**Background**

Small factories still push shelf carts between store and line by hand. Their dealers ask for a low lifting AGV with laser guidance, sold together with its shelf rack. The vehicle drives under the parked rack, lifts it, carries it and sets it down. Dealers install and repair it with hand tools.

**Goals**

- Payload 300 kg, rack included, with its centre within 100 mm of the rack's middle.
- Four levels, each for two 600 × 400 mm totes up to 220 mm high, loaded from either end.
- 1 m/s loaded. 8 hours' work at an average 180 W, on 48 V.
- The carried rack's feet at least 15 mm off the floor. Floor joints up to 5 mm.
- With the rack aboard: at most 1,100 mm wide, 1,050 mm long and 1,850 mm high, turning on the spot within a 1.5 m circle.
- Other loads, which stay above the body, must keep their heading while the vehicle turns beneath them.

**Constraints**

- Dry, level indoor floors shared with people; ISO 3691-4 applies.
- Vehicle and empty rack together at most 260 kg, for a van's tail lift.
- 200 sets a year, at a making cost of no more than €11,000 a set.
- The maker is a sheet-metal and machine shop. It has no budget for press tools or casting dies, and its machining centre takes plates up to 500 × 400 mm.

The designer's answer:

**1. What the load asks**

I allow 180 kg for the vehicle and 66 kg for the rack, which leaves 234 kg for goods. Loaded, 480 kg stands on the floor, or 4.7 kN. The goods sit high: centred 100 mm above each shelf, they bring the common centre of mass to roughly 710 mm. So stability limits the braking, and I set ramps of 0.3 m/s² and a protective stop of 0.75 m/s².

**2. Drive wheels in the middle**

Two driven wheels stand on the vehicle's cross axis, with two castors ahead and two behind. With drive wheels at the tail, 350 mm back, the rack's front corner would sweep √(475² + 765²) = 900 mm, a 1.8 m circle. From the middle, the furthest point is a reflector on the rack's tail, 656 mm out: a 1.31 m circle.

**3. Three pivots keep six wheels down**

Six wheels on a rigid frame would leave the drivers hanging at a floor joint. Sprung drivers fail too. To grip with 38% of the loaded weight they need 1.80 kN of spring force, and the empty vehicle weighs only 1.77 kN.

So each drive wheel shares a rocker with a rear castor, and the front castors share a beam. The drivers' share then follows the load: 305/455 × 200/350 = 38% with the weight centred.

- Each wheel has a 400 W servo with a 20:1 gearbox: 23 N m at 80 mm radius, or 575 N for the pair. Ramping takes 144 N and rolling about 90 N.
- A 5 mm joint takes 0.58 of the front castors' 1.55 kN, or 900 N. Twice the rated current for 2 s gives 1,150 N. The pull also takes some load off the drivers, so the tread needs a friction of about 0.6.
- Each pivot is a 20 mm C45 pin in two 6204 bearings. The worst bearing carries about 3.2 kN, half its static rating.
- Rubber pads stop each arm at 3° either way.

**4. One motor lifts on four screws**

A single central screw would still need guides against an off-centre load. Four screws with a motor each would need four drives kept in step, and the cost aim rules that out. One 400 W motor with a 40:1 gearbox turns an 80-tooth sun gear, which drives a 40-tooth gear on each Tr20 × 4 screw. The screws cannot lose step.

- Speed: 3000/40 × 2 × 4 mm = 600 mm/min, or 10 mm/s.
- Force: 10 kN rated, limited to 8 kN. Payload and lifted parts weigh about 3.3 kN.
- With the load 100 mm off toward one screw, that screw carries 0.83 + 1.23 = 2.1 kN, and the opposite one is pulled up by 0.4 kN. So each screw has a thrust bearing for the load, and a 6202 with a lock nut to hold it down.
- The lead angle is 4°, and the motor has a spring brake, so the load stays up without power.

Hollow 45 mm rams in bronze bushes take the side load. The stroke is 60 mm, and the rack is carried at 46 mm or more.

**5. The lift is its own frame**

The screws, rams and gears need true centres. A welded chassis 890 mm long moves in welding and does not fit our machining centre. The lift therefore stands on a 336 × 244 mm aluminium base with bored seats. It drops into the chassis on two dowels and three screws, so the chassis cannot twist it.

**6. The deck turns, but this rack limits it**

A crossed roller bearing carries the deck. A 200 W motor turns it through 350:1, at 190 N m rated and 51°/s. A load that stays above the body can be turned without end. This rack's legs stand beside the body and would meet it at 16°, so a groove in the ring gear marks ±12° for the speed monitor.

The deck is 10 mm aluminium. At its ends, 1.9 kN acts 212 mm beyond the ring; on a strip as wide as the ring that gives 95 MPa, about half of yield. A welded skirt stiffens it.

**7. A rack that the scanner can see past**

Full-length front posts would stand in the navigation scanner's view. The two front posts therefore end at the lowest shelf, and each side stands on its tail post and on a low sill with three struts. The scanner sees about 240°, in a plane 215 mm up.

The rack is bolted 40 mm aluminium profile. Welded 40 × 2 mm steel tube would weigh about 24 kg more, all of it taken from the goods, and would need welding jigs and paint. Dealers can also replace a bent rail, once those above it have been slid out.

Two steel cones on the deck enter 42 mm holes in the rack and draw it in from 13 mm off. Two sensors must see targets on the rack before the deck rises.

**8. Stopping among people**

A safety scanner looks ahead, 115 mm above the floor. From 1 m/s the braking takes 0.67 m and 1.33 s, and torque is cut after 1.4 s. The scanner's field must also cover the way driven while scanner and drives respond. Switching strips guard flanks and tail, and a safety edge guards the nose. Backing and turning on the spot are held to 0.05 m/s.

**9. Power and leads**

A 48 V, 30 Ah pack in the tail gives 1,440 Wh. Contacts in a tail notch charge it. Where motor leads pass the chassis walls, split grommets hold them, and the wheel motors' leads have loops at the rockers. The turn motor's leads stand in a free arch that rolls with the lift.

**How it is made**

- Chassis, arms, trays and covers: laser-cut sheet and plate, bent or rolled where the shape needs it. Every cover curves one way only, so none needs a press tool.
- Chassis: S235 on an 8 mm base plate, welded. Holes that set the wheels' direction are finished in jigs after welding.
- Visor: polycarbonate, bent hot, so that the Wi-Fi signal passes.
- Lift plates: 6061, laser cut, with the seats bored.
- Pins, screws, rams, bushes and wheel cores: turned. Gears: hobbed, hardened and ground.
- Treads: polyurethane moulded onto the cores, the one moulded piece.
- Rack: sawn profile. One 870 mm rail serves in 14 places.
- Bought: gearmotors, bearings, castors, battery, electronics, mesh and feet.

**Assembly and service**

1. Weld, drill and coat the chassis; fit its dowels.
2. Stack the lift on the bench. Bolt the rams to their plate, then put in the sun gear from below.
3. Lower the lift into the chassis; fit rockers and beam.
4. Fit trays, electrics, battery and scanner bay.
5. Fit covers, top plate and deck.
6. Build the rack level by level and set it on the deck.

With the side cover off, a drive wheel comes off with six screws and drops out through its well. The battery lifts out once the deck, the top plate and its keeper are off.

**Check against the brief**

- Payload 300 kg: lift and drives have the force; the sag of the deck's ends is to be tested.
- Totes: met. The lowest opening is 250 mm above the shelf's lip, for totes of 220 mm, and the 870 mm between the posts take two of 400 mm.
- Speed: met; 1.26 m/s is available for the 1 m/s asked.
- 8 hours: 1,440 Wh / 180 W = 8.0 h, with nothing in reserve. An aged pack must charge in a break: half an hour at 15 A gives 7.5 Ah. To be tested.
- Feet: 20 mm before deck and rails sag, which may take 5 mm or more. The lift can rise 14 mm further, so its carrying height is set with the rack fully loaded, its centre of mass 100 mm off toward each end and side in turn, until every foot hangs 15 mm or more off the floor. To be tested.
- Floor joints: with the load centred the force is enough, and grip is to be tested. Missed with the load 100 mm forward: from rest, a 5 mm joint then takes about 1.3 kN. The controller then backs the vehicle off by 0.3 m, of which the ramp needs 0.15 m, and crosses at 0.3 m/s, where it carries 22 J; lifting 2.2 kN by 5 mm takes 11 J. The jolt is to be tested.
- Size with rack: met, 972 × 913 × 1,640 mm of the 1,100 × 1,050 × 1,850 mm allowed.
- Turning circle: met, 1.31 m within 1.5 m.
- Heading of other loads: met up to 51°/s, since the deck turns without end once the speed monitor is set for it. The controller must keep the vehicle's own turning below that. Such a load needs two targets for the sensors. A flat-bottomed one also needs the two cones unscrewed, as they stand 15 mm above the deck's pads.
- Mass: 246 kg estimated, against at most 260 kg; to be weighed with the added scanners.
- ISO 3691-4: missed until scanners guard the rack's legs, as set out below; the rest is to be tested.
- Hand tools: met for wheels, battery, covers and rack rails, which come off once their screws are undone and the parts in their way are off. Installing and other repairs are to be tested.
- Cost: not costed. The single lift motor, the one-way covers, the sawn rack and the bought castors serve it. Before release, all parts and labour must be priced for 200 sets a year and held against the €11,000, added scanners included.

Weak spots, all of them still open:

- With the load 100 mm aft, the body rears at about 1.2 m/s². Goods stacked only at the rear can lean it onto the rockers' pads. The inertial sensor has such a rack set down again as it is lifted. If the lean comes later, the controller stops the wheels once the sensor's gyroscopes show 1.5°, half of what the pads allow. A 5 mm joint under the front castors leans the body by only 5/455, or 0.6°. To be tested.
- The rack's legs have no switches. In backing and turning, only low speed and limited force guard them. Further safety scanners must stop the vehicle before a leg reaches anyone; where they can see past the struts has to be worked out, and they add cost.
- The cones pass just 11 mm under a parked rack, so its feet must be levelled with care. A 5 mm joint under the vehicle leaves 6 mm. How far out the feet may then stand, with the rack sagging under its goods, has to be worked out and given to the dealers.

The model that follows doesn't have the added scanners yet. I hold back its release until they and the stop on leaning work, the limits for the rack's feet are known and the set is priced.

design.py (build123d, millimetres) builds the pieces and their assembly, and ends with product, the parts list, where each made piece names the folder of its shop programs. Its other words: bodies: what moves as one, the first standing still; joins: how the copies of a body hold; joints: a tree, each at 0 in the pose drawn; stops: copies that meet at the end of a range; couples: gears, screws, belts and cables; rolls: how it runs on the floor; cables: drawn only; order: each copy with the way it comes from, and how far; show: about six seconds of the product at work; along: threaded on before the wire is fixed; carries: the load of its use; yearly: how many are made in a year; spec: the ratings, loads, sizes and flows of such a product; drives: what moves each axis; tools: tool points with their payload. Part 1 of 5:

FILE: design.py
"""Low lifting AGV with laser guidance, carrying its four-level shelf rack. The vehicle drives toward +y; the deck stands raised."""

import math
from functools import cache

from build123d import *


# Body: two bowed ends, four round corners, flat sides
WIDTH = 690
LENGTH = 890
BOW_R, BOW_ANGLE, CORNER_R = 800, 20, 100
BOW_SIN, BOW_COS = math.sin(math.radians(BOW_ANGLE)), math.cos(math.radians(BOW_ANGLE))
BOW_Y = LENGTH / 2 - BOW_R  # centre of the nose's bow
CORNER_X = WIDTH / 2 - CORNER_R
LAND = (CORNER_X - (BOW_R - CORNER_R) * BOW_SIN) / BOW_COS  # short flat between bow and corner
CORNER_Y = BOW_Y + (BOW_R - CORNER_R) * BOW_COS - LAND * BOW_SIN
SKIN, SEAM = 1.5, 0.8  # sheet, and the gap between two covers
SKIN_LOW, BAND_TOP, SKIN_TOP = 44, 82, 340
BAND_Z = (SKIN_LOW + BAND_TOP) / 2
BAND_T, EDGE_T = 8, 15  # the switching strips on tail and flanks, which give 5, and the safety edge on the nose
NOSE_SEAM_Y, EDGE_Y, EDGE_GAP = 284, 335, 4
SIDE_LEAD_Y, TAIL_LEAD_X, EDGE_LEAD_X, LEAD_HOLE = -200, -160, -75, 8  # where their leads pass the covers
NOSE_CONTROL_XS, NOSE_CONTROL_Z = (-200, -145, -105), 160  # stop, brake release and service socket, ahead of the rack
SLOT_LOW, SLOT_TOP = 188, 230  # the scanner's slot round the nose
SLOT_END_Y, SLOT_SLANT = 185, 18
SCAN_PORT_ANGLE, SCAN_PORT_H = 12, 26  # the safety scanner's window in the nose's bow
NOTCH_W, NOTCH_TOP, NOTCH_Y = 190, 60, -408  # for the charger
EYE_X, EYE_Z, EYE_HOLE = 31, 273, 12.2  # range sensors
LAMP_X, LAMP_Z, BUTTON_HOLE = 220, 118, 16.2
CUP_D, CUP_DEPTH = 30, 3.5  # each lamp sits in a round recess
CUP_WALL = 2
PORT_Z, PORT_H = 98, 13  # the docking receiver's window
PORT_W, PORT_TOP_W = 72, 58
CORNER_BUTTON_ANGLE, CORNER_BUTTON_Z = 32, 290
LIGHT_FROM, LIGHT_TO, LIGHT_Z = 28, 62, 294  # light bars on the nose's corners
LIGHT_H, LENS_L = 12, 57
PANEL_Y, PANEL_Z, PANEL_L = 35, 205, 260  # control panel in the left side
PANEL_H, PANEL_T = 130, 2
SCREEN_Y, SCREEN_Z, SCREEN_L = 12, 207, 126
SCREEN_H, SCREEN_RIM = 100, 8
PANEL_BUTTONS = [(-74, 182), (-74, 226), (138, 228)]  # y, z of stop, start and power
HEM_Z, HEM_TAB = 40, 9  # the lowest screws hold tabs under the black band
SIDE_SCREWS = [(-293, 321), (-293, 225), (-268, 192), (-293, 129), (-93, 321), (274, 173), (-293, HEM_Z), (-268, HEM_Z), (274, HEM_Z)]  # y, z
NOSE_SCREWS, VISOR_SCREWS = [(294, 173), (294, 109), (294, HEM_Z)], [(294, 242), (294, 319)]
TOP_T, MAT_T, MAT_INSET = 6, 2, 6
TOP_SCREW_INSET = 20
SLING_YS, SLING_HOLE, SLING_NOTCH = (-270, 170), 30, 34  # four M8 lifting eyes, DIN 580, go in for slinging, and their rings turn clear of plate and mat
MAT_SCREW_HOLE, MAT_EYE_HOLE = 11, 21
RIB_T, RIB_W = 4, 28
RIB_HALF, RIB_SCREW_X = 290, 140  # the tail's ribs reach past the seams and back the side covers' ends
LEDGE_Z, LEDGE_HALF = 80, 140
LEDGE_Y, LEDGE_POSTS = -390, [(-118, -400), (118, -400)]
DOCK_SCREWS = [(-25, -426), (25, -426)]

# Chassis
BASE_Z, BASE_T = 27, 8
BASE_TOP = BASE_Z + BASE_T
WALL_X, WALL_T, WALL_TOP = 130, 4, 250
WALL_FLANGE, WALL_TAIL, WALL_NOSE = 33, -380, 244
BULKHEAD_YS, BULKHEAD_H = (-207, 228), 200
WINDOW_YS, WINDOW_SILL = (-295, -130, 0, 160), 112  # walls and bulkheads are shut below the sill, and keep the wheels' dirt from the gears
WINDOW_L, WINDOW_H = 90, 56
LIFT_DUCT, WHEEL_DUCT = -34, 188  # y of the cable windows in the walls
LOOP_X, LOOP_TAB = 159, (28, 64)  # the turn motor's leads come down through a tab of the right wall's flange
DUCT_L, DUCT_H, DUCT_PITCH = 44, 18, 12
FRAME_T, FRAME_FLANGE, FRAME_HALF = 4, 30, 300
BRACKET_NOSE, BRACKET_LOW, BRACKET_TIP = 400, 140, 20  # two brackets carry the top's nose over the scanner's slot
FRAME_WINDOWS = [(-248, 52, -135, 295), (-110, 60, 158, 295), (185, 60, 258, 160), (185, 255, 272, 305)]  # y, z, y, z
FRAME_TOP_YS = (-240, 0, 240)

# Running gear
WHEEL_D, WHEEL_W, WHEEL_X = 160, 50, 280
TREAD_T, CROWN, TREAD_EDGE_R = 8, 0.4, 4
PEGS, PEG_D, PEG_L = 8, 8, 4  # the tread keys into holes in the rim
WHEEL_Z = WHEEL_D / 2
WEB_IN, WEB_T, RIM_T = 7, 10, 10
HUB_PILOT, HUB_CIRCLE, HUB_SCREWS = 40, 60, 6
ROCKER_X, PIVOT_Y, PIVOT_Z = 215, -150, 85  # a pivot lies nearer to its drive wheel than to its castor
ARM_T, ARM_DEPTH, SWING = 20, 28, 3
TAIL_CASTOR_Y, BEAM_Y, BEAM_HALF = -325, 330, 150
CASTOR_D, CASTOR_H, CASTOR_TRAIL = 75, 105, 25
CASTOR_PLATE, CASTOR_HOLES, CASTOR_WELL = (100, 85, 5), (80, 60), 146
PAD_T, STOP_T, STOP_L = 10, 5, 40
ROCKER_STOPS, BEAM_STOP = (75, -32), 50  # from a pivot to its pads; a rocker's front pad catches the body if it rears
KEEL = PIVOT_Z - BASE_TOP - STOP_T  # the pads' faces lie this far under the pivots
GEARBOX_W, GEARBOX_SIDE, GEARBOX_HOLES = 70, 90, (52, 66)
GEARBOX_DOWELS, GEARBOX_DOWEL = [(-26, 15), (26, -15)], (6, 16)  # ISO 2338; they set the wheel's axis parallel to the pivot
HYPOID, GEARBOX_NECK = 10, 35
WHEEL_RATIO = 20
PIVOT_BEARING = (20, 47, 14, 28.6)  # 6204: bore, outside, width, inner ring
SEAT_GRIP = 0.02  # N7 seats for the ball bearings
BLOCK_SEAT = PIVOT_BEARING[1] - SEAT_GRIP
BLOCK_T, BLOCK_R, BLOCK_BORE = 20, 30, 41
BLOCK_FOOT, BLOCK_FOOT_H = 96, 17
BLOCK_SCREW, BLOCK_GAP = 38, 2
BLOCK_DOWEL, BLOCK_SLOT_H, DOWEL_SLIP = (8, 16), 9, 0.03  # ISO 2338; a slot across each block's foot stands on one, and sets the pivot square
PIVOT_HALF = ARM_T / 2 + BLOCK_GAP + BLOCK_T
SPACER_L = PIVOT_HALF - PIVOT_BEARING[2] - ARM_T / 2
PIN_HEAD_D, PIN_HEAD_H, PIN_FLATS = 28, 7, 24
PIN_FLATS_H, PIN_THREAD, PIN_TAIL = 5, 16, 25
PIVOT_WASHER = (17, 28, 2.5)  # ISO 7092: bore, outside, thickness; it backs the bearing's inner ring under the nut
FINE_PITCH, RELIEF_UNDER, RELIEF_W = 1.5, 2.4, 2.8  # the turned threads and their reliefs
GUARD_X, GUARD_W, GUARD_HALF = 284, 54, 93
GUARD_TOP, GUARD_FOOT, GUARD_T = 175, 22, 1.5

# Servo motors: 60 mm flange
MOTOR_SIDE, MOTOR_400_L, MOTOR_200_L = 60, 135, 112
BRAKE_PLUG = (18, 0)  # on a wheel motor's tail
PLANET_D, PLANET_L, PLANET_PILOT = 60, 78, 40
PLANET_CIRCLE, SHAFT_D = 52, 14
SHAFT_L, SHAFT_SHOULDER = 36, 5
KEY_W, KEY_SHAFT = 5, 3  # DIN 6885
KEY_HUB, END_WASHER_T = 2.3, 2

# Lift, with heights as lowered
STROKE, OVERRUN = 60, 2
LIFT_SIDE, LIFT_BASE_L, LIFT_BASE_T = 244, 336, 15  # the lift is a frame of its own, with all its seats bored to one pattern
LIFT_BASE_TOP = BASE_TOP + LIFT_BASE_T
LIFT_BASE_SCREWS, LIFT_BASE_SINK = [(-100, -152), (100, -152), (0, 152)], 3  # three points, so that the welded chassis cannot twist it
DOWELS, DOWEL_D, DOWEL_L = [(-100, 152), (70, -152)], 8, 20  # ISO 2338
DOWEL_SEAT, DOWEL_HOLE = 8.1, 8.2  # set in the chassis with retaining compound, and free in the lift base
COLUMN_D, COLUMN_R, COLUMN_PLAY, COLUMN_TAP_L = 28, 102, 0.04, 20
SEAT_DEPTH, PILOT_PLAY, GUIDE_WINDOW = 3, 0.02, 140
SUN_WINDOW = 168  # the sun gear goes in through the lift base
MODULE, BACKLASH, SUN_TEETH = 2, 0.12, 80
SCREW_TEETH, FACE_W, LIFT_RATIO = 40, 16, 40
SUN_HOLE_D, SUN_HOLE_CIRCLE = 25, 96  # for lightness
SCREW_R = MODULE * (SUN_TEETH + SCREW_TEETH) / 2
SCREW_PHASE = 180 / SCREW_TEETH
SCREW_D, SCREW_LEAD, SCREW_ROOT = 20, 4, 15.5  # Tr20 x 4
SCREW_TIP_W, SCREW_FLANK = 1.4, 15
NUT_BORE, NUT_ROOT = 16, 20.5
THREAD_CHAMFER = 2.5  # both ends of the screw's and the nut's thread are chamfered past the root, and leave no feather edge
SCREW_BEARING = (15, 35, 11, 21.4)  # 6202
# Thrust bearing 51102
THRUST_BALL_BEARING_BORE = 15  # bore of the shaft washer
THRUST_BALL_BEARING_OD = 28  # outside diameter of the housing washer
THRUST_BALL_BEARING_H = 9  # height
THRUST_BALL_BEARING_HB = 16  # bore of the housing washer, clear of the shaft
THRUST_BALL_BEARING_R = 0.3  # smallest corner radius of the washers
THRUST_BALL_BEARING_BALL = 4.762  # ball diameter
THRUST_BALL_BEARING_N = 12  # balls
HOUSING_D, HOUSING_H, HOUSING_CIRCLE = 66, 18, 54
HOUSING_SEAT, HOUSING_WEB, SPIGOT_D, SPIGOT_L = 9, 5, 42, 8
THRUST_Z = LIFT_BASE_TOP + HOUSING_SEAT + HOUSING_WEB
GEAR_Z = THRUST_Z + THRUST_BALL_BEARING_H
GEAR_BOSS, GEAR_L = 2, 20
KEY_Z = GEAR_Z + GEAR_L / 2 - 1
SCREW_END_Z, SCREW_TOP_Z, COLLAR_D = 29, 246, 24
RELIEF_L, SCREW_TAIL_D, SCREW_KEY_L = 8, 14, 16
MOTOR_PLATE_Z, MOTOR_PLATE_T = 100, 8
MOTOR_POST_R, MOTOR_POST_ANGLE, MOTOR_POST_STUD = 108, 14, 10
NUT_Z, NUT_FLANGE_D = 146, 60
NUT_FLANGE_T, NUT_L = 10, 34
RAM_D, RAM_PLAY, RAM_BORE, RAM_HEAD_H = 45, 0.08, 25, 4
RAM_SEAT, RAM_SEAT_L, RAM_CIRCLE = 28, 26, 36.5
BUSH_D, BUSH_FLANGE_D, BUSH_GRIP = 55, 62, 0.02
CLIP_T, CLIP_GROOVE_D, CLIP_GROOVE_W = 2, 52, 2.15  # DIN 471 55 x 2
CLIP_BACK, CLIP_LUG, CLIP_GAP = 5.4, 7.2, 7
BUSH_FLANGE_T, BUSH_TOP = 6, 276
BUSH_Z = NUT_Z + NUT_FLANGE_T + STROKE + OVERRUN
GUIDE_Z, GUIDE_T = 250, 12
COLUMN_L = GUIDE_Z - LIFT_BASE_TOP + 2 * SEAT_DEPTH
GREASE_WAY, GREASE_GROOVE, NIPPLE_TAP_L = 3, 0.8, 8
# Grease nipple M6, DIN 71412 A
GREASE_NIPPLE_D = 6  # thread, major diameter
GREASE_NIPPLE_DEEP = 5.5  # length of the thread
GREASE_NIPPLE_AF = 7  # hexagon, across flats
GREASE_NIPPLE_BODY = 3  # height of the hexagon
GREASE_NIPPLE_ANGLE = 0  # the head's lean from the thread's axis
GREASE_NIPPLE_Z = 3  # height at which the head's axis leaves the thread's
GREASE_NIPPLE_OUT = 0  # along the head's axis to its foot
GREASE_NIPPLE_HEAD = 6.5  # diameter of the head's bead, which the coupler grips
# Lift plate and rams
LIFT_PLATE_Z, LIFT_PLATE_T, LIFT_PLATE_HALF = 294, 15, 118
TONGUE_HALF = 34  # it carries the turn motor
LIFT_BOSS_D, LIFT_BOSS_H = 162, 2
LIFT_PILOT_H, LIFT_HOLE = 3, 106
RAM_L = LIFT_PLATE_Z + SEAT_DEPTH - NUT_Z - NUT_FLANGE_T
SWITCH_L, SWITCH_GAP, SWITCH_SET = 36, 1, 3  # the lift's switches can be set 3 up or down

# Turntable and deck
SLEW_BORE, SLEW_D, SLEW_H = 115, 240, 28
SLEW_PITCH, SLEW_INNER_CIRCLE, SLEW_OUTER_CIRCLE = 178, 139, 217
SLEW_HOLES, SLEW_SINK = 12, 8.6
SLEW_Z, LIFT_PILOT_D = LIFT_PLATE_Z + LIFT_PLATE_T + LIFT_BOSS_H, SLEW_BORE - 0.04
RING_TEETH, PINION_TEETH, TURN_RATIO = 140, 20, 50
PINION_Y = -MODULE * (RING_TEETH + PINION_TEETH) / 2
RING_Z = LIFT_PLATE_Z + SHAFT_L + 1 - FACE_W
RING_TOP_T, RING_TOP_D, RING_BORE = 12, 256, 196
ZERO_Y, ZERO_W, ZERO_DEPTH, TURN_LIMIT = 129, 10, 5, 12  # a groove marks how far the deck may turn with the rack aboard
DECK_Z = SLEW_Z + SLEW_H + RING_TOP_T
DECK_W, DECK_L, DECK_CORNER_R, DECK_T = 590, 740, 140, 10  # it lies over the top plate, and turns clear of a parked rack's struts
DECK_PAD, DECK_PAD_T, DECK_PAD_XS = (120, 50), 3, (110, 220, 110)  # two pads under each of the rack's three bearers
DECK_GAP, DECK_SCREWS, WIPER_GRIP = 3, 6, 0.2  # a wiper shuts the gap between skirt and top plate
SKIRT_R, SKIRT_H, SKIRT_T = 290, 70, 2
CONE_X, CONE_Y, CONE_D, CONE_TOP_D, CONE_H = 250, 68, 40, 15, 18  # two cones enter the rack's sockets, and draw it in from 13 off in any direction
CONE_FOOT, CONE_GRIP, CONE_PLAY = 8, 11, 1
RACK_EYE_X, TARGET_D, TARGET_T = 303, 20, 0.5  # the deck rises only while two sensors see the sockets' targets, within 10
LOOP_LEG, TIE_DEPTHS = 8, (18, 30)  # the turn motor's leads stand in an arch, and two ties hold them to the motor
TIE_W, TIE_T, TIE_HEAD = 4.8, 1.3, (5.6, 8, 7.9)

# Scanner bay
BAY_T, BAY_WALL_T, BAY_BACK_Y = 3, 1.5, 354
BAY_BACK_HALF, SCANNER_Y, ROOF_HOLE = 45, 400, 64
BAY_POSTS = [(-285, 190), (285, 190), (-60, 268), (60, 268)]
SCANNER_SIDE, SCANNER_BODY_H = 60, 44
SCANNER_HEAD_D, SCANNER_HOLES = 56, (40, 36)
CRADLE_T, CRADLE_W, CRADLE_HALF = 2, 64, 36
CRADLE_EAR, CRADLE_RISE, CRADLE_STUD_L = 22, 8, 20
CRADLE_STUDS = [(-49, -24), (-49, 24), (49, 0)]  # the cradle stands between nuts on three studs, which level the scanner by 3 up or down
SCANNER_H, SCANNER_BEAM, SCANNER_PLUG_X = 87, 70, 14  # both scanners hang head down
BEAM_Z = 215  # the navigation scanner's plane, 22 above the lower edge of a parked rack's reflectors
SCANNER_Z, SAFETY_SCANNER_Z = BEAM_Z + SCANNER_BEAM, SLOT_LOW - BAY_T  # the safety scanner's plane, at 115, meets the middle of the lying 200 mm test piece of ISO 3691-4
CRADLE_Z = SLOT_TOP + BAY_T + CRADLE_RISE
ANTENNA_AT = (-92, 390)

# Electrics
TRAY_Z, TRAY_T, TRAY_LIP = 178, 4, 29
TRAY_OUT, TRAY_TAIL = 303, -368
TRAY_NOSE, TRAY_SCREW_YS = 165, (-320, -100, 130)
TRAY_TOP = TRAY_Z + TRAY_T
TRAY_SCREW_Z = TRAY_Z + 21
UNIT_X = 236
DRIVER_YS, DRIVER_EARS, THERMAL_PAD_T = (-160, -72, 16, 104), 114, 1
RELAY_AT, RELAY_EARS, FUSE_X, FUSE_Y = [(222, -332), (276, -332)], 56, 248, -281
DIODES_X, DIODES_Y, DIODES_EARS = 180, -328, 68
FUSE_EARS, BUS_Y, BUS_EARS = 96, -238, 114
CONVERTER_Y, CONVERTER_EARS, SAFETY_Y = -335, 100, -272
SAFETY_EARS, COMPUTER_Y, COMPUTER_EARS = 114, 22, 114
MONITOR_Y, MONITOR_EARS = 132, 114
CHOPPER_X, CHOPPER_Y, CHOPPER_EARS = 285, 268, 114  # the base plate takes its heat
SPEAKER_X, SPEAKER_Y, SPEAKER_EARS, SPEAKER_PORT = -285, 262, 70, 44  # it sounds downward through the base plate
BOARD_Y, BOARD_W, BOARD_L = -150, 110, 160
BOARD_T, BOARD_RISE, BOARD_EDGE = 1.6, 10, 5
BATTERY, BATTERY_Y = (248, 160, 211), -290
BATTERY_HANDLE, HANDLE_Y, HANDLE_T = (120, 24, 28), 10, 4
BATTERY_PAD = (160, 30, 6)  # foam, squeezed by a third under the keeper
KEEPER_T, KEEPER_W = 4, 60
KEEPER_LIP, KEEPER_SCREWS = 30, [(-150, -335), (150, -348), (150, -322)]
CONTACT_BLOCK, CONTACT_BLOCK_Y = (176, 36, 20), -392
CONTACT_BLOCK_SCREW, CONTACT_BLOCK_FOOT, CONTACT_LIP = 78, 13, 8  # its lip covers the base plate's edge behind the contacts
CONTACT_X, CONTACT_W, CONTACT_T = 38, 56, 2
CONTACT_SCREW, CONTACT_SCREW_Y, CONTACT_TAP_L = 20, -11, 12  # these screws only hold the contacts
TERMINAL_Y, TERMINAL_STUD_L = 2, 12  # a stud pressed into each contact and a nut clamp the lug to it, metal on metal
LUG_T, LUG_L, LUG_SLEEVE_R = 1, 21.8, 3.35  # ring terminal M5 for 4 to 6 mm2

# Bought electric units: case, and where its plugs sit
DRIVER = (102, 74, 30)
DRIVER_PLUGS = {"supply": (38, -22), "motor": (-38, -12), "encoder": (-38, 12), "encoder through": (38, 20), "bus in": (12, -22), "bus out": (12, 20), "safety in": (-12, -22), "safety out": (-12, 20)}
FUSE, FUSE_PLUGS = (80, 26, 24), {"in": (-30, 0), "out": (-10, 0), "charge": (10, 0), "logic": (30, 0)}
BUS, BUS_PLUGS = (102, 48, 24), {"plus": (-42, -12), "minus": (-42, 12), "charge": (-22, -12), "logic": (-22, 12), "socket": (-2, -12), "chopper": (13, -12), **{k: (-2 + 15 * k, 12) for k in range(4)}}
RELAY_D, RELAY_H, RELAY_PLUGS = 42, 44, {"in": (0, -11), "out": (0, 11), "coil": (-13, 0), "mirror": (13, 0)}
DIODES, DIODE_PLUGS = (56, 26, 24), {name: (11 * (k - 2), 0) for k, name in enumerate(("dock", "charge", "logic", "pack", "socket"))}
CONVERTER, CONVERTER_PLUGS = (86, 58, 28), {"plus": (30, -12), "minus": (30, 12), "out": (-30, 0)}
SAFETY, SAFETY_ROWS = (102, 45, 46), {-1: ("reset", "tail edge", "right edge", "tail stop", "coil", "mirror", "drivers"),
                                      1: ("left edge", "panel stop", "board", "nose stop", "release", "nose edge", "scanner", "monitor")}
SAFETY_PLUGS = {name: (12.5 * (k - 3.5), 11 * s) for s, row in SAFETY_ROWS.items() for k, name in enumerate(row)}
MONITOR, MONITOR_ROW = (102, 30, 46), ("fields", "left wheel", "right wheel", "turntable", "zero", "board", "relay")
MONITOR_PLUGS = {name: (14 * (k - 3), 0) for k, name in enumerate(MONITOR_ROW)}
CHOPPER, CHOPPER_PLUG = (100, 56, 30), (-38, -18)
COMPUTER, COMPUTER_PLUGS = (102, 150, 40), {"board": (0, -62), "screen": (-36, -30), "scanner": (-10, 62), "aerial": (14, 62)}
SPEAKER, SPEAKER_PLUG = (56, 56, 30), (-18, 18)
BATTERY_PLUG, BATTERY_PLUGS = (30, 18, 22), {"plus": (85, -2), "minus": (85, 26), "data": (-85, 26), "switch": (-85, -2)}
PLUG_H = 10
LANE = TRAY_TOP + THERMAL_PAD_T + DRIVER[2] + PLUG_H / 2  # the motor leads pass the walls at the height of the drivers' plugs
SOCKET_X, SOCKET_PITCH, SOCKET_H = 47, 14, 7  # the I/O board's two rows of sockets, JST XH
INLET_H = 11  # its supply socket is a JST VH, which takes no other lead
SOCKET_ROWS = {-1: ("supply", "safety", "left rack", "left lamp", "left eye", "start", "right rack", "left light", "speaker", "computer"),
               1: ("right lamp", "dock", "right eye", "charge", "battery", "drivers", "zero", "low", "high", "right light")}
SOCKETS = {name: (s * SOCKET_X, (k - 4.5) * SOCKET_PITCH) for s, row in SOCKET_ROWS.items() for k, name in enumerate(row)}
DOCK, PANEL_DEPTH = (76, 24, 40), 26

# Rack, with heights as carried
PROFILE = 40
SLOT_W, LIP_T, CORE_HOLE = 8.2, 2.5, 6.8
CORE_TAP_L, KEY_HOLE = 20, 6.5
SLOT_DEPTH, BAR = 13, 20
BAR_SLOT_W, BAR_SLOT_DEPTH = 6.2, 5.5
RACK_W, RACK_D = 950, 850
RACK_TOP, RACK_UNDER, RACK_Y = 1640, 410, -10
RISE = RACK_UNDER - DECK_Z - DECK_T - DECK_PAD_T  # the lift stands so far up its stroke
LEVELS = (RACK_UNDER + PROFILE, 768, 1153, 1538)
POST_X, POST_Y, POST_Z = (RACK_W - PROFILE) / 2, (RACK_D - PROFILE) / 2, 68
END_RAIL_L, SIDE_RAIL_L = RACK_W - 2 * PROFILE, RACK_D - 2 * PROFILE
SILL_Z, SILL_L = 72, 805
STRUT_YS, FOOT_YS, BEARER_PITCH = (-175, -25, 125), (47, 320), 340
BEARER_YS = [k * BEARER_PITCH - RACK_Y for k in (-1, 0, 1)]  # the outer two lie at the deck's ends, and are what the rack would tip about
ANGLE_L, ANGLE_T, ANGLE_LEG, ANGLE_REACH, ANGLE_SCREW = 130, 5, 38, 35, 45  # two angles on the middle bearer take the cones
STRUT_L = RACK_UNDER - SILL_Z - PROFILE
FOOT_Z, FOOT_D, FOOT_H = 20, 55, 64
FOOT_PLATE, FOOT_PLATE_SCREW = (80, 40, 10), 28
GUSSET, GUSSET_W = 40, 34
GUSSET_T, GUSSET_HOLE = 4, 23
SHELF_LIP = 28
SHELF_T, SHELF_SCREW_X = 1.5, 350
WIRE_D, WIRE_PLAY, MESH_PITCH = 4, 0.2, 48
MESH_RISE, MESH_UPRIGHTS = 46, 16
MESH_END_PLAY, MESH_TOP_PLAY = 1.5, 3  # from the wires' ends to the slots' floors
REFLECTOR, REFLECTOR_Z = (60, 90, 2), 258
HOLDER_T, HOLDER_SCREW, CAP_T = 5, 28, 3

# Fasteners: coarse pitch, clearance hole, and each head's diameter and height
PITCH = {3: 0.5, 4: 0.7, 5: 0.8, 6: 1, 8: 1.25}
CLEAR = {3: 3.4, 4: 4.5, 5: 5.5, 6: 6.6, 8: 9}
CAP_HEAD = {3: (5.5, 3), 4: (7, 4), 5: (8.5, 5), 6: (10, 6), 8: (13, 8)}
BUTTON_HEAD = {4: (7.6, 2.2), 5: (9.5, 2.75), 6: (10.5, 3.3), 8: (14, 4.4)}
SUNK_HEAD, COUNTERBORE = 2.24, {5: 10, 6: 11, 8: 15}
HEX_KEY = {3: 2, 4: 2.5, 5: 3, 6: 4, 8: 5}
NUTS = {3: (5.5, 2.4), 4: (7, 3.2), 5: (8, 4.7), 8: (13, 4), 12: (17, 4), 16: (19, 2.5)}  # across flats, height
WELD_NUT, WELD_NUT_HOLE = (14, 6.5), 10.5  # M8, DIN 929
LOCK_NUTS = {14: (21, 12.8, 17), 16: (24, 14.8, 19.6)}  # across flats, height of the hexagon, height with the nylon ring
RAIL_FLANGE = {6: (13.6, 1.2), 8: (17.8, 1.5)}  # of the rack's end screws, ISO 7380-2
WAVE_T = 0.5  # wave washer, drawn flat
LEAD_IN = 0.5  # chamfer at the mouths of seats
EDGE_BREAK = 0.3  # on the cut edges that a hand meets: milled on the plates, brushed on the covers, shelves and tail posts
EAR_T = 3  # the fixing ears of the bought electric units

SIDES = (-1, 1)
UP, DOWN = (Align.CENTER, Align.CENTER, Align.MIN), (Align.CENTER, Align.CENTER, Align.MAX)
X, Y, Z = Vector(1, 0, 0), Vector(0, 1, 0), Vector(0, 0, 1)


# Helpers

def polar(radius, angle, about=(0, 0)):
    return about[0] + radius * math.cos(math.radians(angle)), about[1] + radius * math.sin(math.radians(angle))


def circle_of(diameter, count, start=0, about=(0, 0)):
    return [polar(diameter / 2, start + 360 * k / count, about) for k in range(count)]


def corners(size, about=(0, 0)):
    return [(about[0] + i * size[0] / 2, about[1] + j * size[1] / 2) for i in SIDES for j in SIDES]


def ears(at, span, along=(1, 0)):
    return [(at[0] + s * along[0] * span / 2, at[1] + s * along[1] * span / 2) for s in SIDES]


def aim(point, axis=Z, x_dir=None):
    """The place at point whose z points along axis."""
    return Location(Plane(point, x_dir or (Y if abs(Vector(axis).X) > 0.99 else X - Vector(axis) * Vector(axis).X), axis))


def at_height(points, z, axis=Z):
    return [aim((x, y, z), axis) for x, y in points]


def on_side(side, points, out=0):
    """Places on the vehicle's flank, looking outward."""
    return [aim((side * (WIDTH / 2 + out), y, z), side * X) for y, z in points]


def bow_point(x, inset=0):
    """The point of the tail's bow that lies x from the middle."""
    return x, -BOW_Y - math.sqrt((BOW_R - inset) ** 2 - x * x)


def on_tail(x, z):
    x, y = bow_point(x)
    return aim((x, y, z), Vector(x, y + BOW_Y, 0).normalized())


def on_nose(x, z):
    return Rot(0, 0, 180) * on_tail(-x, z)


def on_corner(side):
    out = Vector(*polar(1, -90 + side * CORNER_BUTTON_ANGLE))
    return aim(Vector(side * CORNER_X, -CORNER_Y, CORNER_BUTTON_Z) + out * CORNER_R, out)


def holes(places, diameter, depth):
    with Locations(*places):
        Cylinder(diameter / 2, 2 * depth, mode=Mode.SUBTRACT)


def sunk_holes(places, size, depth):
    """Clearance holes, countersunk for ISO 10642."""
    holes(places, CLEAR[size], depth)
    with Locations(*places):
        Cone(size / 2, SUNK_HEAD * size / 2, (SUNK_HEAD - 1) * size / 2, align=DOWN, mode=Mode.SUBTRACT)


def lead_ins(places, diameter):
    with Locations(*places):
        Cone(diameter / 2 - LEAD_IN, diameter / 2 + LEAD_IN, 2 * LEAD_IN, align=DOWN, mode=Mode.SUBTRACT)


def bored_seats(places, diameter):
    """Shallow, with their lead-ins."""
    holes(places, diameter, SEAT_DEPTH)
    lead_ins(places, diameter)


def blind_taps(places, size, depth, run=None):
    """Tapped to depth; the drill goes three pitches further, or as far as run."""
    core, run = (size - PITCH[size]) / 2, run or depth + 3 * PITCH[size]
    with Locations(*places):
        add(turned((0, 0), (size / 2, 0), (size / 2, -depth), (core, -depth), (core, -run), (0, -run - 0.6 * core)), mode=Mode.SUBTRACT)


def break_edges(piece, thickness, size, windows=False):
    """A sheet piece's rim on both faces, and with windows the openings cut so far. Size 0 leaves the piece as the laser cuts it."""
    skins = [face for face in piece.faces() if 2 * face.area > thickness * face.outer_wire().length]
    loops = [face.outer_wire() for face in skins] + [wire for face in skins for wire in face.inner_wires() if windows]
    edges = [edge for loop in loops for edge in loop.edges()]
    if size:
        chamfer([edge for edge in edges if edges.count(edge) == 1], size)


def turned(*profile):
    """A solid of revolution about z, from its (radius, z) corners."""
    with BuildPart() as solid:
        with BuildSketch(Plane.XZ):
            Polygon(*profile, align=None)
        revolve(axis=Axis.Z)
    return solid.part


def bent(points, thickness, radius):
    """The section of a bent strip, from the corners of its middle line and its inside radius."""
    with BuildSketch() as section:
        with BuildLine() as middle:
            FilletPolyline(*points, radius=radius + thickness / 2)
        trace(middle.line, thickness)
    return section.sketch


def rounded(points, radius):
    with BuildSketch() as outline:
        Polygon(*points, align=None)
        fillet(outline.vertices(), radius)
    return outline.sketch


def mirrored(points):
    """A whole outline from its right half."""
    return [*points, *[(-x, y) for x, y in reversed(points)]]


@cache
def plan(inset=0):
    """The body's outline from above, drawn in by inset."""
    bow_end = polar(BOW_R - inset, 90 - BOW_ANGLE, (0, BOW_Y))
    corner = (CORNER_X, CORNER_Y)
    with BuildSketch() as outline:
        with BuildLine():
            ThreePointArc((-bow_end[0], bow_end[1]), (0, LENGTH / 2 - inset), bow_end)
            for s in SIDES:
                a, b, c = [(s * x, y) for x, y in (polar(CORNER_R - inset, k * (90 - BOW_ANGLE) / 2, corner) for k in (2, 1, 0))]
                Line((s * bow_end[0], bow_end[1]), a)
                ThreePointArc(a, b, c)
                Line(c, (c[0], 0))
            mirror(about=Plane.XZ)
        make_face()
    return outline.sketch


def band(outer, inner, zone):
    """The strip between two insets of the outline, as far as it lies in zone."""
    with BuildSketch() as strip:
        add(plan(outer))
        add(plan(inner), mode=Mode.SUBTRACT)
        Polygon(*zone, align=None, mode=Mode.INTERSECT)
    return strip.sketch


def tail_seam(shift):
    """Two points across the seam in the middle of the tail's right land."""
    along, out = Vector(BOW_COS, BOW_SIN), Vector(BOW_SIN, -BOW_COS)
    middle = Vector(0, -BOW_Y) + out * BOW_R + along * (LAND / 2 + shift)
    return [tuple(middle + out * reach)[:2] for reach in (-60, 200)]


TAIL_ZONE = mirrored(tail_seam(-SEAM / 2)[::-1])
SIDE_ZONE, STRIP_ZONE = [[*tail_seam(SEAM / 2), (WIDTH, 0), (WIDTH, y), (CORNER_X, y)] for y in (NOSE_SEAM_Y - SEAM / 2, EDGE_Y - EDGE_GAP)]
NOSE_ZONE = mirrored([(WIDTH, NOSE_SEAM_Y + SEAM / 2), (WIDTH, LENGTH)])
RIB_SCREWS = [bow_point(s * RIB_SCREW_X, TOP_SCREW_INSET) for s in SIDES]
TOP_SCREWS = [*[(x, -y) for x, y in RIB_SCREWS], *RIB_SCREWS, *[(s * (WIDTH / 2 - TOP_SCREW_INSET), y) for s in SIDES for y in FRAME_TOP_YS]]
SLING_POINTS = [(s * (WIDTH / 2 - TOP_SCREW_INSET), y) for s in SIDES for y in SLING_YS]
RACK_EYES_AT = ears((0, CONE_Y), 2 * RACK_EYE_X)
NOSE_CONTROLS, LAMP_HOLES = [on_nose(x, NOSE_CONTROL_Z) for x in NOSE_CONTROL_XS], [on_tail(s * LAMP_X, LAMP_Z) for s in SIDES]
TAIL_LEAD, EDGE_LEAD, SIDE_LEADS = on_tail(TAIL_LEAD_X, BAND_Z), on_nose(EDGE_LEAD_X, BAND_Z), [p for s in SIDES for p in on_side(s, [(SIDE_LEAD_Y, BAND_Z)])]
RIB_ZONE = mirrored([(RIB_HALF, -LENGTH), (RIB_HALF, 0)])
SCREEN_STUDS = corners((SCREEN_L - SCREEN_RIM, SCREEN_H - SCREEN_RIM), (SCREEN_Y, SCREEN_Z))


# Covers

def hem_tabs(side, screws):
    """Tabs under a cover's lower edge, for those of its screws that lie there."""
    with BuildSketch(Plane.YZ.offset(side * WIDTH / 2)) as tabs, Locations(*[(y, z - HEM_TAB / 2) for y, z in screws if z == HEM_Z]):
        RectangleRounded(HEM_TAB, 2 * HEM_TAB, 2, align=(Align.CENTER, Align.MIN))
    extrude(tabs.sketch, SKIN, dir=-side * X)


def make_tail_cover(edge=EDGE_BREAK):
    with BuildPart() as cover:
        extrude(Pos(0, 0, SKIN_LOW) * band(0, SKIN, TAIL_ZONE), SKIN_TOP - SKIN_LOW, dir=Z)
        with BuildSketch(Plane.XZ):
            add(rounded(mirrored([(PORT_W / 2, PORT_Z), (PORT_TOP_W / 2, PORT_Z + PORT_H)]), 1.5))
        extrude(amount=LENGTH, mode=Mode.SUBTRACT)
        holes(LAMP_HOLES, CUP_D, 5)
        break_edges(cover, SKIN, edge, windows=True)
        with BuildSketch(Plane.XZ):
            Rectangle(NOTCH_W, 2 * NOTCH_TOP)
        extrude(amount=LENGTH, mode=Mode.SUBTRACT)
        if edge:
            chamfer(cover.edges().filter_by(GeomType.CIRCLE).filter_by_position(Axis.Z, NOTCH_TOP - edge, NOTCH_TOP + edge), edge)
        holes([on_tail(s * EYE_X, EYE_Z) for s in SIDES], EYE_HOLE, 5)
        holes([TAIL_LEAD], LEAD_HOLE, 5)
    return cover.part


CUP_H = CUP_DEPTH + CUP_WALL
CUP_PROFILE = [(BUTTON_HOLE / 2, 0), (CUP_D / 2 + CUP_WALL, 0), (CUP_D / 2 + CUP_WALL, CUP_H), (CUP_D / 2, CUP_H), (CUP_D / 2, CUP_WALL), (BUTTON_HOLE / 2, CUP_WALL)]


def make_lamp_cup():
    """Its rim is tacked behind the tail cover's hole."""
    return turned(*CUP_PROFILE)


def side_cover(side, edge):
    with BuildPart() as cover:
        extrude(Pos(0, 0, SKIN_LOW) * band(0, SKIN, SIDE_ZONE), SKIN_TOP - SKIN_LOW, dir=Z)
        with BuildSketch(Plane.YZ):
            Polygon((SLOT_END_Y, SLOT_LOW), (LENGTH, SLOT_LOW), (LENGTH, SLOT_TOP), (SLOT_END_Y + SLOT_SLANT, SLOT_TOP), align=None)
        extrude(amount=WIDTH, mode=Mode.SUBTRACT)
        hem_tabs(1, SIDE_SCREWS)
        holes(on_side(1, SIDE_SCREWS), CLEAR[4], 5)
        holes(SIDE_LEADS[1:], LEAD_HOLE, 5)
        holes([on_corner(1)], BUTTON_HOLE, 5)
        if side < 0:
            with BuildSketch(Plane.YZ), Locations((SCREEN_Y, SCREEN_Z)):
                RectangleRounded(SCREEN_L - 2 * SCREEN_RIM + 1, SCREEN_H - 2 * SCREEN_RIM + 1, 5)
            extrude(amount=WIDTH, mode=Mode.SUBTRACT)
            holes(on_side(1, SCREEN_STUDS), CLEAR[3], 5)
            holes(on_side(1, PANEL_BUTTONS), BUTTON_HOLE, 5)
            mirror(about=Plane.YZ, mode=Mode.REPLACE)
        break_edges(cover, SKIN, edge)
    return cover.part


def make_left_cover(edge=EDGE_BREAK):
    return side_cover(-1, edge)


def make_right_cover(edge=EDGE_BREAK):
    return side_cover(1, edge)


def make_nose_cover(edge=EDGE_BREAK):
    with BuildPart() as cover:
        extrude(Pos(0, 0, SKIN_LOW) * band(0, SKIN, NOSE_ZONE), SLOT_LOW - SKIN_LOW, dir=Z)
        for s in SIDES:
            hem_tabs(s, NOSE_SCREWS)
        fan = [(0, BOW_Y), *[polar(2 * BOW_R, 90 + s * SCAN_PORT_ANGLE, (0, BOW_Y)) for s in SIDES]]
        extrude(Pos(0, 0, SAFETY_SCANNER_Z - SCANNER_BEAM) * band(-5, 5, fan), SCAN_PORT_H / 2, both=True, mode=Mode.SUBTRACT)
        break_edges(cover, SKIN, edge, windows=True)
        for s in SIDES:
            holes(on_side(s, NOSE_SCREWS), CLEAR[4], 5)
        holes([EDGE_LEAD], LEAD_HOLE, 5)
        holes(NOSE_CONTROLS, BUTTON_HOLE, 5)
    return cover.part


def light_zone(side, margin=0):
    corner = (CORNER_X, CORNER_Y)
    fan = [corner, polar(3 * CORNER_R, LIGHT_FROM - margin, corner), polar(3 * CORNER_R, LIGHT_TO + margin, corner)]
    return [(side * x, y) for x, y in fan][::side]


def make_visor():
    with BuildPart() as visor:
        extrude(Pos(0, 0, SLOT_TOP) * band(0, SKIN, NOSE_ZONE), SKIN_TOP - SLOT_TOP, dir=Z)
        for s in SIDES:
            extrude(Pos(0, 0, LIGHT_Z) * band(-5, 5, light_zone(s)), LIGHT_H, dir=Z, mode=Mode.SUBTRACT)
            holes(on_side(s, VISOR_SCREWS), CLEAR[4], 5)
    return visor.part


def make_cover_rib():
    with BuildPart() as rib:
        extrude(band(SKIN, SKIN + RIB_W, RIB_ZONE), RIB_T, dir=Z)
        holes(at_height(RIB_SCREWS, RIB_T), 4, RIB_T)
    return rib.part


def make_tail_ledge():
    with BuildPart() as ledge:
        with BuildSketch():
            add(plan(SKIN))
            add(rounded(mirrored([(LEDGE_HALF, -LENGTH), (LEDGE_HALF, LEDGE_Y)]), 8), mode=Mode.INTERSECT)
            add(band(SKIN, SKIN + RIB_W, RIB_ZONE))
        extrude(amount=RIB_T)
        holes(at_height(LEDGE_POSTS, RIB_T), CLEAR[6], RIB_T)
        holes(at_height(DOCK_SCREWS, RIB_T), CLEAR[4], RIB_T)
    return ledge.part


def make_top_plate(edge=EDGE_BREAK):
    with BuildPart() as plate:
        with BuildSketch():
            add(plan())
            Circle(SKIRT_R + DECK_GAP, mode=Mode.SUBTRACT)
        extrude(amount=TOP_T)
        break_edges(plate, TOP_T, edge)
        sunk_holes(at_height(TOP_SCREWS, TOP_T), 4, TOP_T)
        holes(at_height(SLING_POINTS, 0), SLING_HOLE, TOP_T)
        holes(at_height(RACK_EYES_AT, 0), EYE_HOLE, TOP_T)
    return plate.part


def make_top_mat():
    with BuildPart() as mat:
        with BuildSketch():
            add(plan(MAT_INSET))
            Circle(SKIRT_R + DECK_GAP + 1, mode=Mode.SUBTRACT)
            with Locations(*[(x + math.copysign(SLING_NOTCH / 2, x), y) for x, y in SLING_POINTS]):
                SlotOverall(2 * SLING_NOTCH, SLING_NOTCH, mode=Mode.SUBTRACT)
        extrude(amount=MAT_T)
        holes(at_height(TOP_SCREWS, MAT_T), MAT_SCREW_HOLE, MAT_T)
        holes(at_height(RACK_EYES_AT, MAT_T), MAT_EYE_HOLE, MAT_T)
    return mat.part


def make_deck_wiper():
    """Its foot is bonded into the top plate's hole, and its lip lies on the deck's skirt."""
    lip, foot = SKIRT_R - WIPER_GRIP, SKIRT_R + DECK_GAP
    return turned((foot, 0), (foot, TOP_T), (lip, TOP_T), (lip, TOP_T - 1), (foot - 1, TOP_T - 2), (foot - 1, 0))


def lead_sleeve(place):
    """A moulded sleeve guards a switching strip's lead in the cover's hole."""
    with Locations(place * Pos(0, 0, 1)):
        Cylinder(LEAD_HOLE / 2 - 0.2, SKIN + 1, align=DOWN)


def make_tail_bumper():
    with BuildPart() as strip:
        extrude(Pos(0, 0, SKIN_LOW) * band(-BAND_T, 0, TAIL_ZONE), BAND_TOP - SKIN_LOW, dir=Z)
        with BuildSketch():  # the notch's sides stand square to the strip
            Polygon(*mirrored([(NOTCH_W / 4, -BOW_Y - BOW_R / 2), (NOTCH_W, -BOW_Y - 2 * BOW_R)]), align=None)
        extrude(amount=NOTCH_TOP, dir=Z, mode=Mode.SUBTRACT)
        lead_sleeve(TAIL_LEAD)
    return strip.part


def make_side_bumper():
    with BuildPart() as strip:
        extrude(band(-BAND_T, 0, STRIP_ZONE), BAND_TOP - BAND_Z, both=True)  # its tip lies over the nose cover's seam
        lead_sleeve(Pos(0, 0, -BAND_Z) * SIDE_LEADS[1])
    return strip.part


def make_fascia():
    with BuildPart() as fascia:
        with BuildSketch():
            with Locations((PANEL_Y, PANEL_Z)):
                RectangleRounded(PANEL_L, PANEL_H, 4)
            with Locations((SCREEN_Y, SCREEN_Z)):
                RectangleRounded(SCREEN_L + 1, SCREEN_H + 1, 2, mode=Mode.SUBTRACT)
        extrude(amount=PANEL_T)
        holes(at_height(PANEL_BUTTONS, PANEL_T), BUTTON_HOLE, PANEL_T)
    return fascia.part


def make_safety_edge():
    with BuildPart() as edge:
        extrude(Pos(0, 0, SKIN_LOW) * band(-EDGE_T, 0, mirrored([(WIDTH, EDGE_Y), (WIDTH, LENGTH)])), BAND_TOP - SKIN_LOW, dir=Z)
        lead_sleeve(EDGE_LEAD)
    return edge.part


def make_light_bar():
    with BuildPart() as bar:
        with BuildSketch():  # the lens has parallel ends, and goes into the visor's window from inside
            add(band(-0.5, SKIN + 1, light_zone(1)))
            with Locations((CORNER_X, CORNER_Y)):
                Rectangle(3 * CORNER_R, LENS_L, rotation=(LIGHT_FROM + LIGHT_TO) / 2, mode=Mode.INTERSECT)
        extrude(amount=LIGHT_H / 2 - 0.3, both=True)
        extrude(band(SKIN, SKIN + 8, light_zone(1, 3)), LIGHT_H / 2 + 5, both=True)
    return bar.part

# Rack

@cache
def profile(size=PROFILE):
    """The section of a slotted aluminium profile: 40 x 40 with slot 8, or 20 x 20 with slot 6."""
    half = size / 2
    if size == PROFILE:
        slot = [(SLOT_W / 2, half + 1), (SLOT_W / 2, half - LIP_T), (11, half - LIP_T), (11, 12.5), (5.5, half - SLOT_DEPTH)]
    else:
        slot = [(BAR_SLOT_W / 2, half + 1), (BAR_SLOT_W / 2, half - 1.6), (5.6, half - 1.6), (5.6, 7.3), (3, half - BAR_SLOT_DEPTH)]
    with BuildSketch() as section:
        RectangleRounded(size, size, size / 16)
        with PolarLocations(0, 4):
            Polygon(*mirrored(slot), align=None, mode=Mode.SUBTRACT)
        Circle((CORE_HOLE if size == PROFILE else 5) / 2, mode=Mode.SUBTRACT)
        if size == PROFILE:
            with GridLocations(31, 31, 2, 2):
                Rectangle(5.4, 5.4, mode=Mode.SUBTRACT)
    return section.sketch


def rack_member(length, tapped=(), key_holes_x=(), key_holes_y=(), size=PROFILE):
    """A length of profile along z. tapped: the ends (0, 1) whose core takes a screw; a hexagon key reaches the screws in its slots through the key holes."""
    with BuildPart() as member:
        extrude(profile(size), length, dir=Z)
        for end in tapped:
            holes([aim((0, 0, end * length))], 8 if size == PROFILE else 6, CORE_TAP_L)
        for axis, heights in ((X, key_holes_x), (Y, key_holes_y)):
            if heights:
                holes([aim((0, 0, z), axis) for z in heights], KEY_HOLE, size)
    return member.part


RAIL_ZS = [z - PROFILE / 2 for z in LEVELS]
BAR_Z = RACK_TOP - CAP_T - BAR / 2
TAIL_POST = (RACK_TOP - CAP_T - POST_Z, [0], [z - POST_Z for z in RAIL_ZS], [z - POST_Z for z in (SILL_Z + PROFILE / 2, *RAIL_ZS, BAR_Z)])
NOSE_POST = (RACK_TOP - CAP_T - RACK_UNDER, [], [z - RACK_UNDER for z in RAIL_ZS], [z - RACK_UNDER for z in (*RAIL_ZS, BAR_Z)])
BOTTOM_RAIL = (SIDE_RAIL_L, [0, 1], [SIDE_RAIL_L / 2 + y for y in BEARER_YS])
SIDE_RAIL = (SIDE_RAIL_L, [0, 1], [SIDE_RAIL_L / 2])


def make_tail_post():
    """Its foot is the one sawn end that no cap or other member covers."""
    with BuildPart() as post:
        add(rack_member(*TAIL_POST))
        chamfer(post.faces().sort_by(Axis.Z)[0].outer_wire().edges(), EDGE_BREAK)
    return post.part


def make_nose_post():
    return rack_member(*NOSE_POST)


def make_cross_rail():
    return rack_member(END_RAIL_L, [0, 1])


def make_side_rail():
    return rack_member(*SIDE_RAIL)


def make_bottom_rail():
    return rack_member(*BOTTOM_RAIL)


def make_sill():
    return rack_member(SILL_L, [0])


def make_strut():
    return rack_member(STRUT_L)


def make_top_bar():
    return rack_member(SIDE_RAIL_L, [0, 1], size=BAR)


SHELF_SCREWS = corners((2 * SHELF_SCREW_X, 2 * POST_Y))


def make_shelf(edge=EDGE_BREAK):
    lip_y = (RACK_D - SHELF_T) / 2
    with BuildPart() as shelf:
        extrude(Plane.YZ * bent(mirrored([(lip_y, SHELF_LIP), (lip_y, SHELF_T / 2)]), SHELF_T, SHELF_T), END_RAIL_L / 2 - 1, both=True)
        with BuildSketch():  # wings that lie on the side rails
            RectangleRounded(2 * POST_X - 10, SIDE_RAIL_L - 2, 3)
        extrude(amount=SHELF_T)
        holes(at_height(SHELF_SCREWS, SHELF_T), CLEAR[6], SHELF_T)
        break_edges(shelf, SHELF_T, edge)
    return shelf.part


def make_foot_plate():
    with BuildPart() as plate:
        with BuildSketch():
            RectangleRounded(FOOT_PLATE[1], FOOT_PLATE[0], 2)
        extrude(amount=FOOT_PLATE[2])
        holes([aim((0, 0, 0))], 8, FOOT_PLATE[2])
        sunk_holes(at_height(ears((0, 0), 2 * FOOT_PLATE_SCREW, (0, 1)), 0, -Z), 6, FOOT_PLATE[2])
    return plate.part


ANGLE_BACK = PROFILE / 2 - CONE_Y
ANGLE_HOLES = [aim((s * ANGLE_SCREW, ANGLE_BACK, PROFILE / 2), -Y) for s in SIDES]


def make_cone_socket():
    """Its origin is the middle of the cone's hole, on the underside; the leg lies on the bearer's flank."""
    y = ANGLE_BACK + ANGLE_T / 2
    with BuildPart() as angle:
        extrude(Plane.YZ * bent([(y, ANGLE_LEG), (y, ANGLE_T / 2), (ANGLE_REACH, ANGLE_T / 2)], ANGLE_T, ANGLE_T), ANGLE_L / 2, both=True)
        holes([aim((0, 0, 0))], CONE_D + 2 * CONE_PLAY, ANGLE_T)
        holes(ANGLE_HOLES, CLEAR[6], ANGLE_T)
    return angle.part


def make_rack_target():
    with BuildPart() as target:
        Cylinder(TARGET_D / 2, TARGET_T, align=DOWN)
    return target.part


def make_reflector_holder():
    with BuildPart() as holder:
        with BuildSketch():
            RectangleRounded(REFLECTOR[0] + 2, REFLECTOR[1] + 2, 2)
        extrude(amount=HOLDER_T)
        sunk_holes(at_height(ears((0, 0), 2 * HOLDER_SCREW, (0, 1)), HOLDER_T), 6, HOLDER_T)
    return holder.part


def make_reflector():
    with BuildPart() as reflector:
        with BuildSketch():
            RectangleRounded(*REFLECTOR[:2], 1.5)
        extrude(amount=REFLECTOR[2])
    return reflector.part


def mesh_panel(opening, top_slot=SLOT_DEPTH, top_width=SLOT_W):
    """Welded wire that fills a bay and stands in the slots round it; z = 0 is the top of the rail under it."""
    with BuildPart() as mesh:
        with Locations(((top_width - WIRE_D) / 2 - WIRE_PLAY, 0, -SLOT_DEPTH)), GridLocations(1, MESH_PITCH, 1, MESH_UPRIGHTS):
            Cylinder(WIRE_D / 2, opening + SLOT_DEPTH + top_slot - MESH_TOP_PLAY, align=UP)
        with Locations(aim(((WIRE_D - SLOT_W) / 2 + WIRE_PLAY, 0, opening / 2), Y)), GridLocations(1, MESH_RISE, 1, round(opening / MESH_RISE + 0.1)):
            Cylinder(WIRE_D / 2, SIDE_RAIL_L + 2 * (SLOT_DEPTH - MESH_END_PLAY))
    return mesh.part


def make_low_mesh():
    return mesh_panel(LEVELS[1] - LEVELS[0] - PROFILE)


def make_mesh():
    return mesh_panel(LEVELS[2] - LEVELS[1] - PROFILE)


def make_top_mesh():
    return mesh_panel(BAR_Z - BAR / 2 - LEVELS[3], BAR_SLOT_DEPTH, BAR_SLOT_W)


def make_gusset():
    """Its legs lie along +x and +z."""
    with BuildPart() as gusset:
        with BuildSketch(Plane.XZ):
            Polygon((0, 0), (GUSSET, 0), (GUSSET, GUSSET_T), (GUSSET_T, GUSSET), (0, GUSSET), align=None)
        extrude(amount=GUSSET_W / 2, both=True)
        with Locations((GUSSET_T, 0, GUSSET_T)):
            Box(GUSSET, GUSSET_W - 6, GUSSET, align=(Align.MIN, Align.CENTER, Align.MIN), mode=Mode.SUBTRACT)
        holes([aim((GUSSET_HOLE, 0, 0)), aim((0, 0, GUSSET_HOLE), X)], CLEAR[6], GUSSET_T + 1)
    return gusset.part


def make_slot_nut():
    """z = 0 is the profile's face; the slot runs along x."""
    with BuildPart() as nut:
        with BuildSketch(Plane.YZ):
            Polygon(*mirrored([(7, -LIP_T - 5), (9.5, -LIP_T - 2.5), (9.5, -LIP_T), (3.95, -LIP_T), (3.95, -0.6)]), align=None)
        extrude(amount=7, both=True)
        holes([aim((0, 0, 0))], 6, 10)
    return nut.part


def make_levelling_foot():
    with BuildPart() as foot:
        add(turned((0, 0), (FOOT_D / 2, 0), (FOOT_D / 2, 6), (FOOT_D / 2 - 4, 10), (9, 18), (0, 18)))
    return foot.part


def make_foot_stem():
    with BuildPart() as stem:
        with BuildSketch(Plane.XY.offset(18)):
            RegularPolygon(6, 6, major_radius=False)
        extrude(amount=6)
        with Locations((0, 0, 24)):
            Cylinder(4, FOOT_H - 24, align=UP)
    return stem.part


def make_end_cap():
    with BuildPart() as cap:
        with BuildSketch():
            RectangleRounded(PROFILE, PROFILE, PROFILE / 16)
        extrude(amount=CAP_T)
        chamfer(cap.edges().group_by(Axis.Z)[-1], 1)
        Cylinder(CORE_HOLE / 2 + 0.02, 6, align=DOWN)  # its barbed plug is drawn plain
    return cap.part


# Chassis

SCREWS_AT = circle_of(2 * SCREW_R, 4, 45)
MOTOR_POSTS, COLUMNS = circle_of(2 * MOTOR_POST_R, 4, MOTOR_POST_ANGLE), circle_of(2 * COLUMN_R, 4)
CASTORS_AT = [(s * x, y) for x, y in ((ROCKER_X, TAIL_CASTOR_Y), (BEAM_HALF, BEAM_Y)) for s in SIDES]
HOUSING_SCREWS = [p for at in SCREWS_AT for p in circle_of(HOUSING_CIRCLE, 4, 0, at)]
BLOCK_PITCH = 2 * PIVOT_HALF - BLOCK_T
BLOCK_SCREWS = [*[p for s in SIDES for p in corners((BLOCK_PITCH, 2 * BLOCK_SCREW), (s * ROCKER_X, PIVOT_Y))], *corners((2 * BLOCK_SCREW, BLOCK_PITCH), (0, BEAM_Y))]
BLOCK_DOWELS = [*[p for s in SIDES for p in ears((s * ROCKER_X, PIVOT_Y), BLOCK_PITCH)], *ears((0, BEAM_Y), BLOCK_PITCH, (0, 1))]
GUARD_SCREW_Y = GUARD_HALF + GUARD_FOOT - 9
GUARD_SCREWS = [(s * GUARD_X, t * GUARD_SCREW_Y) for s in SIDES for t in SIDES]
FLOOR_UNIT_SCREWS = [*ears((SPEAKER_X, SPEAKER_Y), SPEAKER_EARS, (0, 1)), *ears((CHOPPER_X, CHOPPER_Y), CHOPPER_EARS, (0, 1))]
CONTACT_BLOCK_SCREWS = [(s * CONTACT_BLOCK_SCREW, CONTACT_BLOCK_Y) for s in SIDES]
SWITCH_ZS = (NUT_Z, NUT_Z + NUT_FLANGE_T + STROKE)  # the leading edge of a nut's flange meets a switch at each end of the stroke
DUCTS = [(-1, WHEEL_DUCT), (-1, ZERO_Y), (1, WHEEL_DUCT), (1, LIFT_DUCT)]  # side, y


def make_base_plate(edge=EDGE_BREAK):
    """A drive wheel slides off its pilot and drops out through its well."""
    inner, outer, well = ROCKER_X - GEARBOX_W / 2 - 8, WHEEL_X + WHEEL_W / 2 + WEB_OUT + 2, WHEEL_D / 2 + 3
    step = WHEEL_X - WHEEL_W / 2 - 5
    with BuildPart() as plate:
        with BuildSketch():
            add(plan())  # it stands back behind the switching strips
            with Locations((0, -LENGTH / 2)):
                RectangleRounded(NOTCH_W, 2 * (LENGTH / 2 + NOTCH_Y), 6, mode=Mode.SUBTRACT)
            with Locations(*CASTORS_AT):
                Circle(CASTOR_WELL / 2, mode=Mode.SUBTRACT)
            with Locations(*SCREWS_AT):
                Circle(14, mode=Mode.SUBTRACT)  # room for the lift screws' lock nuts
            with Locations((SPEAKER_X, SPEAKER_Y)):
                Circle(SPEAKER_PORT / 2, mode=Mode.SUBTRACT)
            for s in SIDES:
                half = [(inner, GEARBOX_SIDE / 2 + 8), (step, GEARBOX_SIDE / 2 + 8), (step, well), (outer, well)]
                add(rounded([(s * x, y) for x, y in half + [(x, -y) for x, y in half[::-1]]][::-s], 6), mode=Mode.SUBTRACT)
        extrude(amount=BASE_T)
        break_edges(plate, BASE_T, edge, windows=True)
        holes(at_height(DOWELS, BASE_T), DOWEL_SEAT, BASE_T)
        holes(at_height(BLOCK_DOWELS, BASE_T), BLOCK_DOWEL[0], BASE_T)
        holes(at_height(BLOCK_SCREWS + LIFT_BASE_SCREWS, BASE_T), 8, BASE_T)
        holes(at_height(BAY_POSTS + LEDGE_POSTS, BASE_T), 6, BASE_T)
        holes(at_height(GUARD_SCREWS + CONTACT_BLOCK_SCREWS, BASE_T), 5, BASE_T)
        holes(at_height(FLOOR_UNIT_SCREWS, BASE_T), 4, BASE_T)
    return plate.part


def chassis_wall(side):
    x, z = WALL_X + WALL_T / 2, WALL_TOP - WALL_T / 2
    with BuildPart() as wall:
        extrude(Plane.XZ.offset(-WALL_TAIL) * bent([(x, BASE_TOP), (x, z), (WALL_X + WALL_FLANGE, z)], WALL_T, WALL_T), WALL_NOSE - WALL_TAIL, dir=Y)
        with BuildSketch(Plane.YZ):
            with Locations(*[(y, LANE) for s, y in DUCTS if s == side]):
                SlotOverall(DUCT_L, DUCT_H)
            with Locations(*[(y, WINDOW_SILL + WINDOW_H / 2) for y in WINDOW_YS]):
                RectangleRounded(WINDOW_L, WINDOW_H, 20)
            if side < 0:
                with Locations(*[(SCREWS_AT[0][1], h) for h in SWITCH_ZS]):
                    SlotOverall(CLEAR[8] + 2 * SWITCH_SET, CLEAR[8], rotation=90)
        extrude(amount=WALL_X + WALL_T, mode=Mode.SUBTRACT)
        holes([aim((x, y, TRAY_SCREW_Z), X) for y in TRAY_SCREW_YS], 4, WALL_T)
        holes(at_height([(abs(sx), y) for sx, y in KEEPER_SCREWS if sx * side > 0], z), 4, WALL_T)
        if side < 0:
            mirror(about=Plane.YZ, mode=Mode.REPLACE)
        else:
            with BuildSketch(Plane.XY.offset(WALL_TOP)), Locations((LOOP_X, PINION_Y)):
                RectangleRounded(*LOOP_TAB, 6)
            extrude(amount=-WALL_T)
            with BuildSketch(Plane.XY.offset(WALL_TOP)), Locations((LOOP_X, PINION_Y)):
                SlotOverall(DUCT_L, DUCT_H, rotation=90)
            extrude(amount=-WALL_T, mode=Mode.SUBTRACT)
    return wall.part


def make_left_wall():
    return chassis_wall(-1)


def make_right_wall():
    return chassis_wall(1)


def make_bulkhead():
    with BuildPart() as bulkhead:
        with BuildSketch() as outline:
            Rectangle(2 * WALL_X, BULKHEAD_H)
            chamfer(outline.vertices().group_by(Axis.Y)[0], 10)  # clears the walls' welds
            with Locations((0, WINDOW_SILL - BASE_TOP - BULKHEAD_H / 2)):
                RectangleRounded(2 * WALL_X - 90, 85, 20, align=(Align.CENTER, Align.MIN), mode=Mode.SUBTRACT)
        extrude(amount=WALL_T / 2, both=True)
    return bulkhead.part
